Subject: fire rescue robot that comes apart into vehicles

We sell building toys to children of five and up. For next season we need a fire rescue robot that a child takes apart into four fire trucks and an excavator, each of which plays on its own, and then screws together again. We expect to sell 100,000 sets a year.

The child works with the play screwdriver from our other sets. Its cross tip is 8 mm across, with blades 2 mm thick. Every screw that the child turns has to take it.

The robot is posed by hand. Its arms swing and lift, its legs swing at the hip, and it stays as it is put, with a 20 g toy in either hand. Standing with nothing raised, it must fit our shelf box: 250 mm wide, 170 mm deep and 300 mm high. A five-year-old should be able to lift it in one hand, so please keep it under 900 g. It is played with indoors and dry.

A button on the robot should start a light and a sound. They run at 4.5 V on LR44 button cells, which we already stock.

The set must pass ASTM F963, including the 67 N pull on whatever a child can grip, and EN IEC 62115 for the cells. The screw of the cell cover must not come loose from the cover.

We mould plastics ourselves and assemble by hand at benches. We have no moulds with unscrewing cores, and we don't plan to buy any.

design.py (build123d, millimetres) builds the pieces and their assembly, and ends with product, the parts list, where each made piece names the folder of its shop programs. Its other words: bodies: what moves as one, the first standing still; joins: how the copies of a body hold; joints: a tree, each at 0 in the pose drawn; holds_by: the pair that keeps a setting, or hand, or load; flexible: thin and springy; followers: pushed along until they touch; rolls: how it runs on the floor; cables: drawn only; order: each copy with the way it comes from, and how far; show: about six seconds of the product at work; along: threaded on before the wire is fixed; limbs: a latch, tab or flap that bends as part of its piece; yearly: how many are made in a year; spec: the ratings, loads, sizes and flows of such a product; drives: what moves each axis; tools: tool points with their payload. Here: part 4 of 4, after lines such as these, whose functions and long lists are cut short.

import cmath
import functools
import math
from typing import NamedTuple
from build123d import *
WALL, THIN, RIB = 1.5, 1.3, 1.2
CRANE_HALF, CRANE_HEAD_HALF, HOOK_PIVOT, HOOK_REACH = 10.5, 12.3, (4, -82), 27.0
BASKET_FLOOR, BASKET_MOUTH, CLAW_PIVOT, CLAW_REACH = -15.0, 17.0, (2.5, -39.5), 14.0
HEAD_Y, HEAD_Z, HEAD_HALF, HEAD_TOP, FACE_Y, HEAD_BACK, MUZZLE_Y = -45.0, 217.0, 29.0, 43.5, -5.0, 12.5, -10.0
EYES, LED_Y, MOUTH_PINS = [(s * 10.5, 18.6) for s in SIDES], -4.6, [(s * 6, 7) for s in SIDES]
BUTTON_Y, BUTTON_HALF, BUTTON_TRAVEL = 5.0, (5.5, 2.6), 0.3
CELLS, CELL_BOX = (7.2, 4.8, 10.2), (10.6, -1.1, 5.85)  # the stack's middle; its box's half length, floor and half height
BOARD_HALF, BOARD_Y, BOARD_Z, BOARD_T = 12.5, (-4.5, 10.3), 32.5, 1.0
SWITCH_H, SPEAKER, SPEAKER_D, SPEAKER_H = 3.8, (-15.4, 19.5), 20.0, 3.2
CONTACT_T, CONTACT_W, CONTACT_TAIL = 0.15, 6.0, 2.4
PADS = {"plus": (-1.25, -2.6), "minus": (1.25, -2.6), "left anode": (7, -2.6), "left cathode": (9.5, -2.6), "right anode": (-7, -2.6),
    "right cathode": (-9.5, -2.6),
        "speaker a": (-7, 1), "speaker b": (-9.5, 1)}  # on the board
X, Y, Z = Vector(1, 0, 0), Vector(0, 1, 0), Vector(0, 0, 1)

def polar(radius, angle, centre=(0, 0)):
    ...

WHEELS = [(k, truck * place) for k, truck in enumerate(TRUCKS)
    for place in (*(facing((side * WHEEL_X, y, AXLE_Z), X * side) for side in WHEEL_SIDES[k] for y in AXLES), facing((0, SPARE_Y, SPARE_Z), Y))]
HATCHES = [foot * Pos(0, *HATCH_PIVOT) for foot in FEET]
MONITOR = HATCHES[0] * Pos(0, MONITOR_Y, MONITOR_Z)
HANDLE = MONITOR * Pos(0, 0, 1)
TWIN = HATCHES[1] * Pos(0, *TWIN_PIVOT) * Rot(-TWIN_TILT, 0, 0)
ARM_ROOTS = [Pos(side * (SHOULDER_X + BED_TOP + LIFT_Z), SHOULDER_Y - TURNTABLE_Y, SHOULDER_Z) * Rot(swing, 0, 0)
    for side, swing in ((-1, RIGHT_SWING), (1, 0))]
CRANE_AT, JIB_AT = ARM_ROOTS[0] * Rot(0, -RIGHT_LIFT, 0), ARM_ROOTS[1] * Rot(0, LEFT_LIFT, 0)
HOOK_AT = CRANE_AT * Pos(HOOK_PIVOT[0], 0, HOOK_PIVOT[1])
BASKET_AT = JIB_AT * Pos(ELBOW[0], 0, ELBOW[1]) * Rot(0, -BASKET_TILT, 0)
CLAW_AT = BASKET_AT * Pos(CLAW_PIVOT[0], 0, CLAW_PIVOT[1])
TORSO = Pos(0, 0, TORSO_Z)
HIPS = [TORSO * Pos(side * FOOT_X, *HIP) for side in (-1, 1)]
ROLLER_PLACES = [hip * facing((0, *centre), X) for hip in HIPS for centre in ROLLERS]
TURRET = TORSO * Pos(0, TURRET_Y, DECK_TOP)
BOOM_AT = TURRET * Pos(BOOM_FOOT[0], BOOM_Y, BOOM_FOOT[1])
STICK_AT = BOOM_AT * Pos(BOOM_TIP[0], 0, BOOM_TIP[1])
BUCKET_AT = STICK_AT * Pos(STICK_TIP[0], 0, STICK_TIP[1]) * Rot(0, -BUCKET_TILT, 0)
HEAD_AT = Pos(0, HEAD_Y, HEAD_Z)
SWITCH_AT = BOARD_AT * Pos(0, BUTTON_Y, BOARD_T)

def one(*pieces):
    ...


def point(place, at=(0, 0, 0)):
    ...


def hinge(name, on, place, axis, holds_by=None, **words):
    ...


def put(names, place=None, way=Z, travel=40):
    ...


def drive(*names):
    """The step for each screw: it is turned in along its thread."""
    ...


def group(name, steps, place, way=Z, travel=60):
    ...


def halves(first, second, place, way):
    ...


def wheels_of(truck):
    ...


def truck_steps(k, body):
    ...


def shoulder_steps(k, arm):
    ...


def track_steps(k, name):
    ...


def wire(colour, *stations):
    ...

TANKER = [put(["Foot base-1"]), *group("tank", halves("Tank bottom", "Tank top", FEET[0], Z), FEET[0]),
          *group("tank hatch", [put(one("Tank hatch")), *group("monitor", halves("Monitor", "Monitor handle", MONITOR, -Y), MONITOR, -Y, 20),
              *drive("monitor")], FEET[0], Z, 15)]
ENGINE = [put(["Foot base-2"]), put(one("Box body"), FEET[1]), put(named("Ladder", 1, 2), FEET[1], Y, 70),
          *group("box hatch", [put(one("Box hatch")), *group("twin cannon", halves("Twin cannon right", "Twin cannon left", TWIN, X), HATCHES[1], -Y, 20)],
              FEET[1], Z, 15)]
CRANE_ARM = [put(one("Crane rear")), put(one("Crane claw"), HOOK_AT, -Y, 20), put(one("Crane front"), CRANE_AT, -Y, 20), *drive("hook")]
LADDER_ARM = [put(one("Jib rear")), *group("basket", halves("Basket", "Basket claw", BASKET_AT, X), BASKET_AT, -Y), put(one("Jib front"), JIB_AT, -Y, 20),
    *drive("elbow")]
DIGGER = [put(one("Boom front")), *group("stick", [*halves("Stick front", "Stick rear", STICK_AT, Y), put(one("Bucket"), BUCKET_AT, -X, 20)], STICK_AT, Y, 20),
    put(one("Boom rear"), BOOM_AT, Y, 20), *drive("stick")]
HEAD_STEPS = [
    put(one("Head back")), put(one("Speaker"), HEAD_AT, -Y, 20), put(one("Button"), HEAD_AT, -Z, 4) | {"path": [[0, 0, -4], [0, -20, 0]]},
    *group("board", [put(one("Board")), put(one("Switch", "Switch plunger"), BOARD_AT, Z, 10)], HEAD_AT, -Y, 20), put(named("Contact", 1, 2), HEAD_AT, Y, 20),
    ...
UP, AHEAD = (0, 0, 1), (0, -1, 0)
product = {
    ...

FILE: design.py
    "joints": [
        hinge("right hip", "torso", HIPS[0], -X, ["Right track inner-1", "right hip front leaf"], lifted=True),
        hinge("left hip", "torso", HIPS[1], -X, ["Left track inner-1", "left hip front leaf"], lifted=True),
        hinge("right swing", "torso", ARM_ROOTS[0], -X, ["Turntable-1", "right swing leaf"]),
        hinge("right lift", "right swing", CRANE_AT, Y, ["Crane rear-1", "Turntable-1"]),
        hinge("right claw", "right lift", HOOK_AT, Y, one("Crane claw", "Crane rear")),
        hinge("left swing", "torso", ARM_ROOTS[1], -X, ["Turntable-2", "left swing leaf"]),
        hinge("left lift", "left swing", JIB_AT, -Y, ["Jib rear-1", "Turntable-2"]),
        hinge("left elbow", "left lift", BASKET_AT, Y, one("Basket", "Jib rear")),
        hinge("left claw", "left elbow", CLAW_AT, Y, one("Basket claw", "Basket")),
        hinge("slew", "torso", TURRET, Z, ["Turret-1", "slew leaf"]),
        hinge("boom", "slew", BOOM_AT, Y, one("Boom rear", "Turret")),
        hinge("stick", "boom", STICK_AT, Y, one("Stick front", "Boom front")),
        hinge("bucket", "stick", BUCKET_AT, Y, ["Stick rear-1", "bucket pawl"]),
        hinge("tank hatch", "right hip", HATCHES[0], X, one("Tank hatch", "Tank top")),
        hinge("monitor", "tank hatch", MONITOR, Y, one("Monitor", "Tank hatch")),
        hinge("handle", "monitor", HANDLE, X, one("Monitor handle", "Monitor")),
        hinge("box hatch", "left hip", HATCHES[1], X, one("Box hatch", "Box body")),
        hinge("twin cannon", "box hatch", TWIN, -X, one("Twin cannon left", "Box hatch")),
        {"name": "button", "type": "slide", "on": "torso", "moves": "button", "at": point(SWITCH_AT), "axis": [0, 0, -1], "range": [0, BUTTON_TRAVEL],
            "holds_by": one("Switch plunger", "Switch")},
        *(hinge(f"wheel {k + 1}", ("right hip", "left hip", "torso", "torso")[truck], place, Z) for k, (truck, place) in enumerate(WHEELS)),
        *(hinge(f"roller {k + 1}", ("right hip", "left hip")[k // 2], place, Z) for k, place in enumerate(ROLLER_PLACES)),
    ],
    "drives": [],  # every axis is moved by hand
    "rolls": {"along": list(AHEAD), "wheels": [[f"wheel {k}", f"Tyre-{k}"] for truck in (1, 2) for k, _ in wheels_of(truck)[:4]]},
    # The claws are rigid rings that hold a small toy; their load is an estimate.
    "tools": [{"on": "Crane claw-1", "at": point(HOOK_AT, (0, 0, HOOK_REACH)), "payload_kg": 0.02},
        {"on": "Basket claw-1", "at": point(CLAW_AT, (0, 0, CLAW_REACH)), "payload_kg": 0.02}],
    # One rail: three LR44 cells in series, 4.5 V, 0.15 A at the peak of a sound and under 5 uA asleep. A red and a black lead join their contacts to the board, where a diode guards it.
    # The tact switch under the button wakes the sound chip, which drives the speaker through a transistor (two yellow leads) and each eye's LED through 270 ohm (a pair of leads, 8 mA).
    # No axis has a motor, and no lead crosses a joint.
    "cables": [
        wire("red", ((CELLS[0] - CELL_BOX[0], -4, CELLS[2] + CONTACT_TAIL / 2), UP), ((*PADS["plus"], BOARD_Z), UP)),
        wire("black", ((CELLS[0] + CELL_BOX[0], -4, CELLS[2]), (-1, 0, 0)), ((PADS["minus"][0] + 1, -4, 19), UP), ((*PADS["minus"], BOARD_Z), UP)),
        *(wire(colour, ((x + math.copysign(1, x) * lead, LED_Y + 4.5, z), UP), ((*PADS[f"{eye_name} {pole}"], BOARD_Z), UP))
          for eye_name, (x, z) in zip(("left", "right"), EYES) for colour, pole, lead in (("red", "anode", -1.25), ("white", "cathode", 1.25))),
        *(wire("yellow", ((tag[0], HEAD_BACK - WALL - 2.6, tag[1]), AHEAD), ((*PADS[name], BOARD_Z), UP))
            for name, tag in (("speaker a", polar(8, 20, SPEAKER)), ("speaker b", polar(8, 45, SPEAKER)))),
    ],
    "order": [
        put(one("Deck")),
        *group("turret", [put(one("Turret")), put(one("Excavator cab"), TURRET), *drive("cabin")], TURRET), *drive("turret"),
        *group("chest", [put(one("Chest back")), *group("chest front", halves("Chest", "Glazing", TORSO, Y), TORSO, -Y, 20)], TORSO), *drive("chest"),
        put(one("Pelvis"), TORSO, -Z), *drive("pelvis 1", "pelvis 2"),
        *track_steps(1, "Right"), *track_steps(2, "Left"),
        *group("crane truck", truck_steps(3, shoulder_steps(1, CRANE_ARM)), TORSO, Z, 120), *drive("mount 1", "mount 2"),
        *group("ladder truck", truck_steps(4, shoulder_steps(2, LADDER_ARM)), TORSO, Z, 120), *drive("mount 3", "mount 4"),
        *group("head", HEAD_STEPS, HEAD_AT, Z, 40), *drive("neck"),
        *group("tanker", truck_steps(1, TANKER), TORSO, -Z, 110), *drive("lock 1"),
        *group("fire engine", truck_steps(2, ENGINE), TORSO, -Z, 110), *drive("lock 2"),
        *group("digger", DIGGER, TURRET, Z, 70),
    ],
    "show": [
        {"move": {"button": BUTTON_TRAVEL}, "seconds": 0.3},
        {"move": {"button": 0}, "light": True, "seconds": 0.3},
        {"move": {"right lift": 50, "left lift": 50, "stick": 60, "twin cannon": 45}, "seconds": 1},
        {"move": {"right claw": 170, "left claw": 170, "left elbow": 30, "boom": 20, "bucket": -45, "monitor": 30}, "seconds": 1},
        {"move": {"right swing": 78, "left swing": 78, "slew": 7.5, "tank hatch": 15, "box hatch": 15, "handle": 40, "roll": 120}, "seconds": 1.5},
        {"move": {"right swing": 18, "left swing": 132, "left elbow": -20, "slew": -7.5, "bucket": 15, "right hip": 15}, "seconds": 1.2},
        {"move": {"right swing": 108, "left swing": 30, "right hip": 0}, "seconds": 0.8},
        {"move": {"left hip": 15, "right lift": 25, "boom": 35}, "seconds": 0.7},
        {"move": {"left hip": 0}, "seconds": 0.5},
    ],
    "spec": {"grams": 685, "size": [None, 157, None], "volts": 4.5},
}
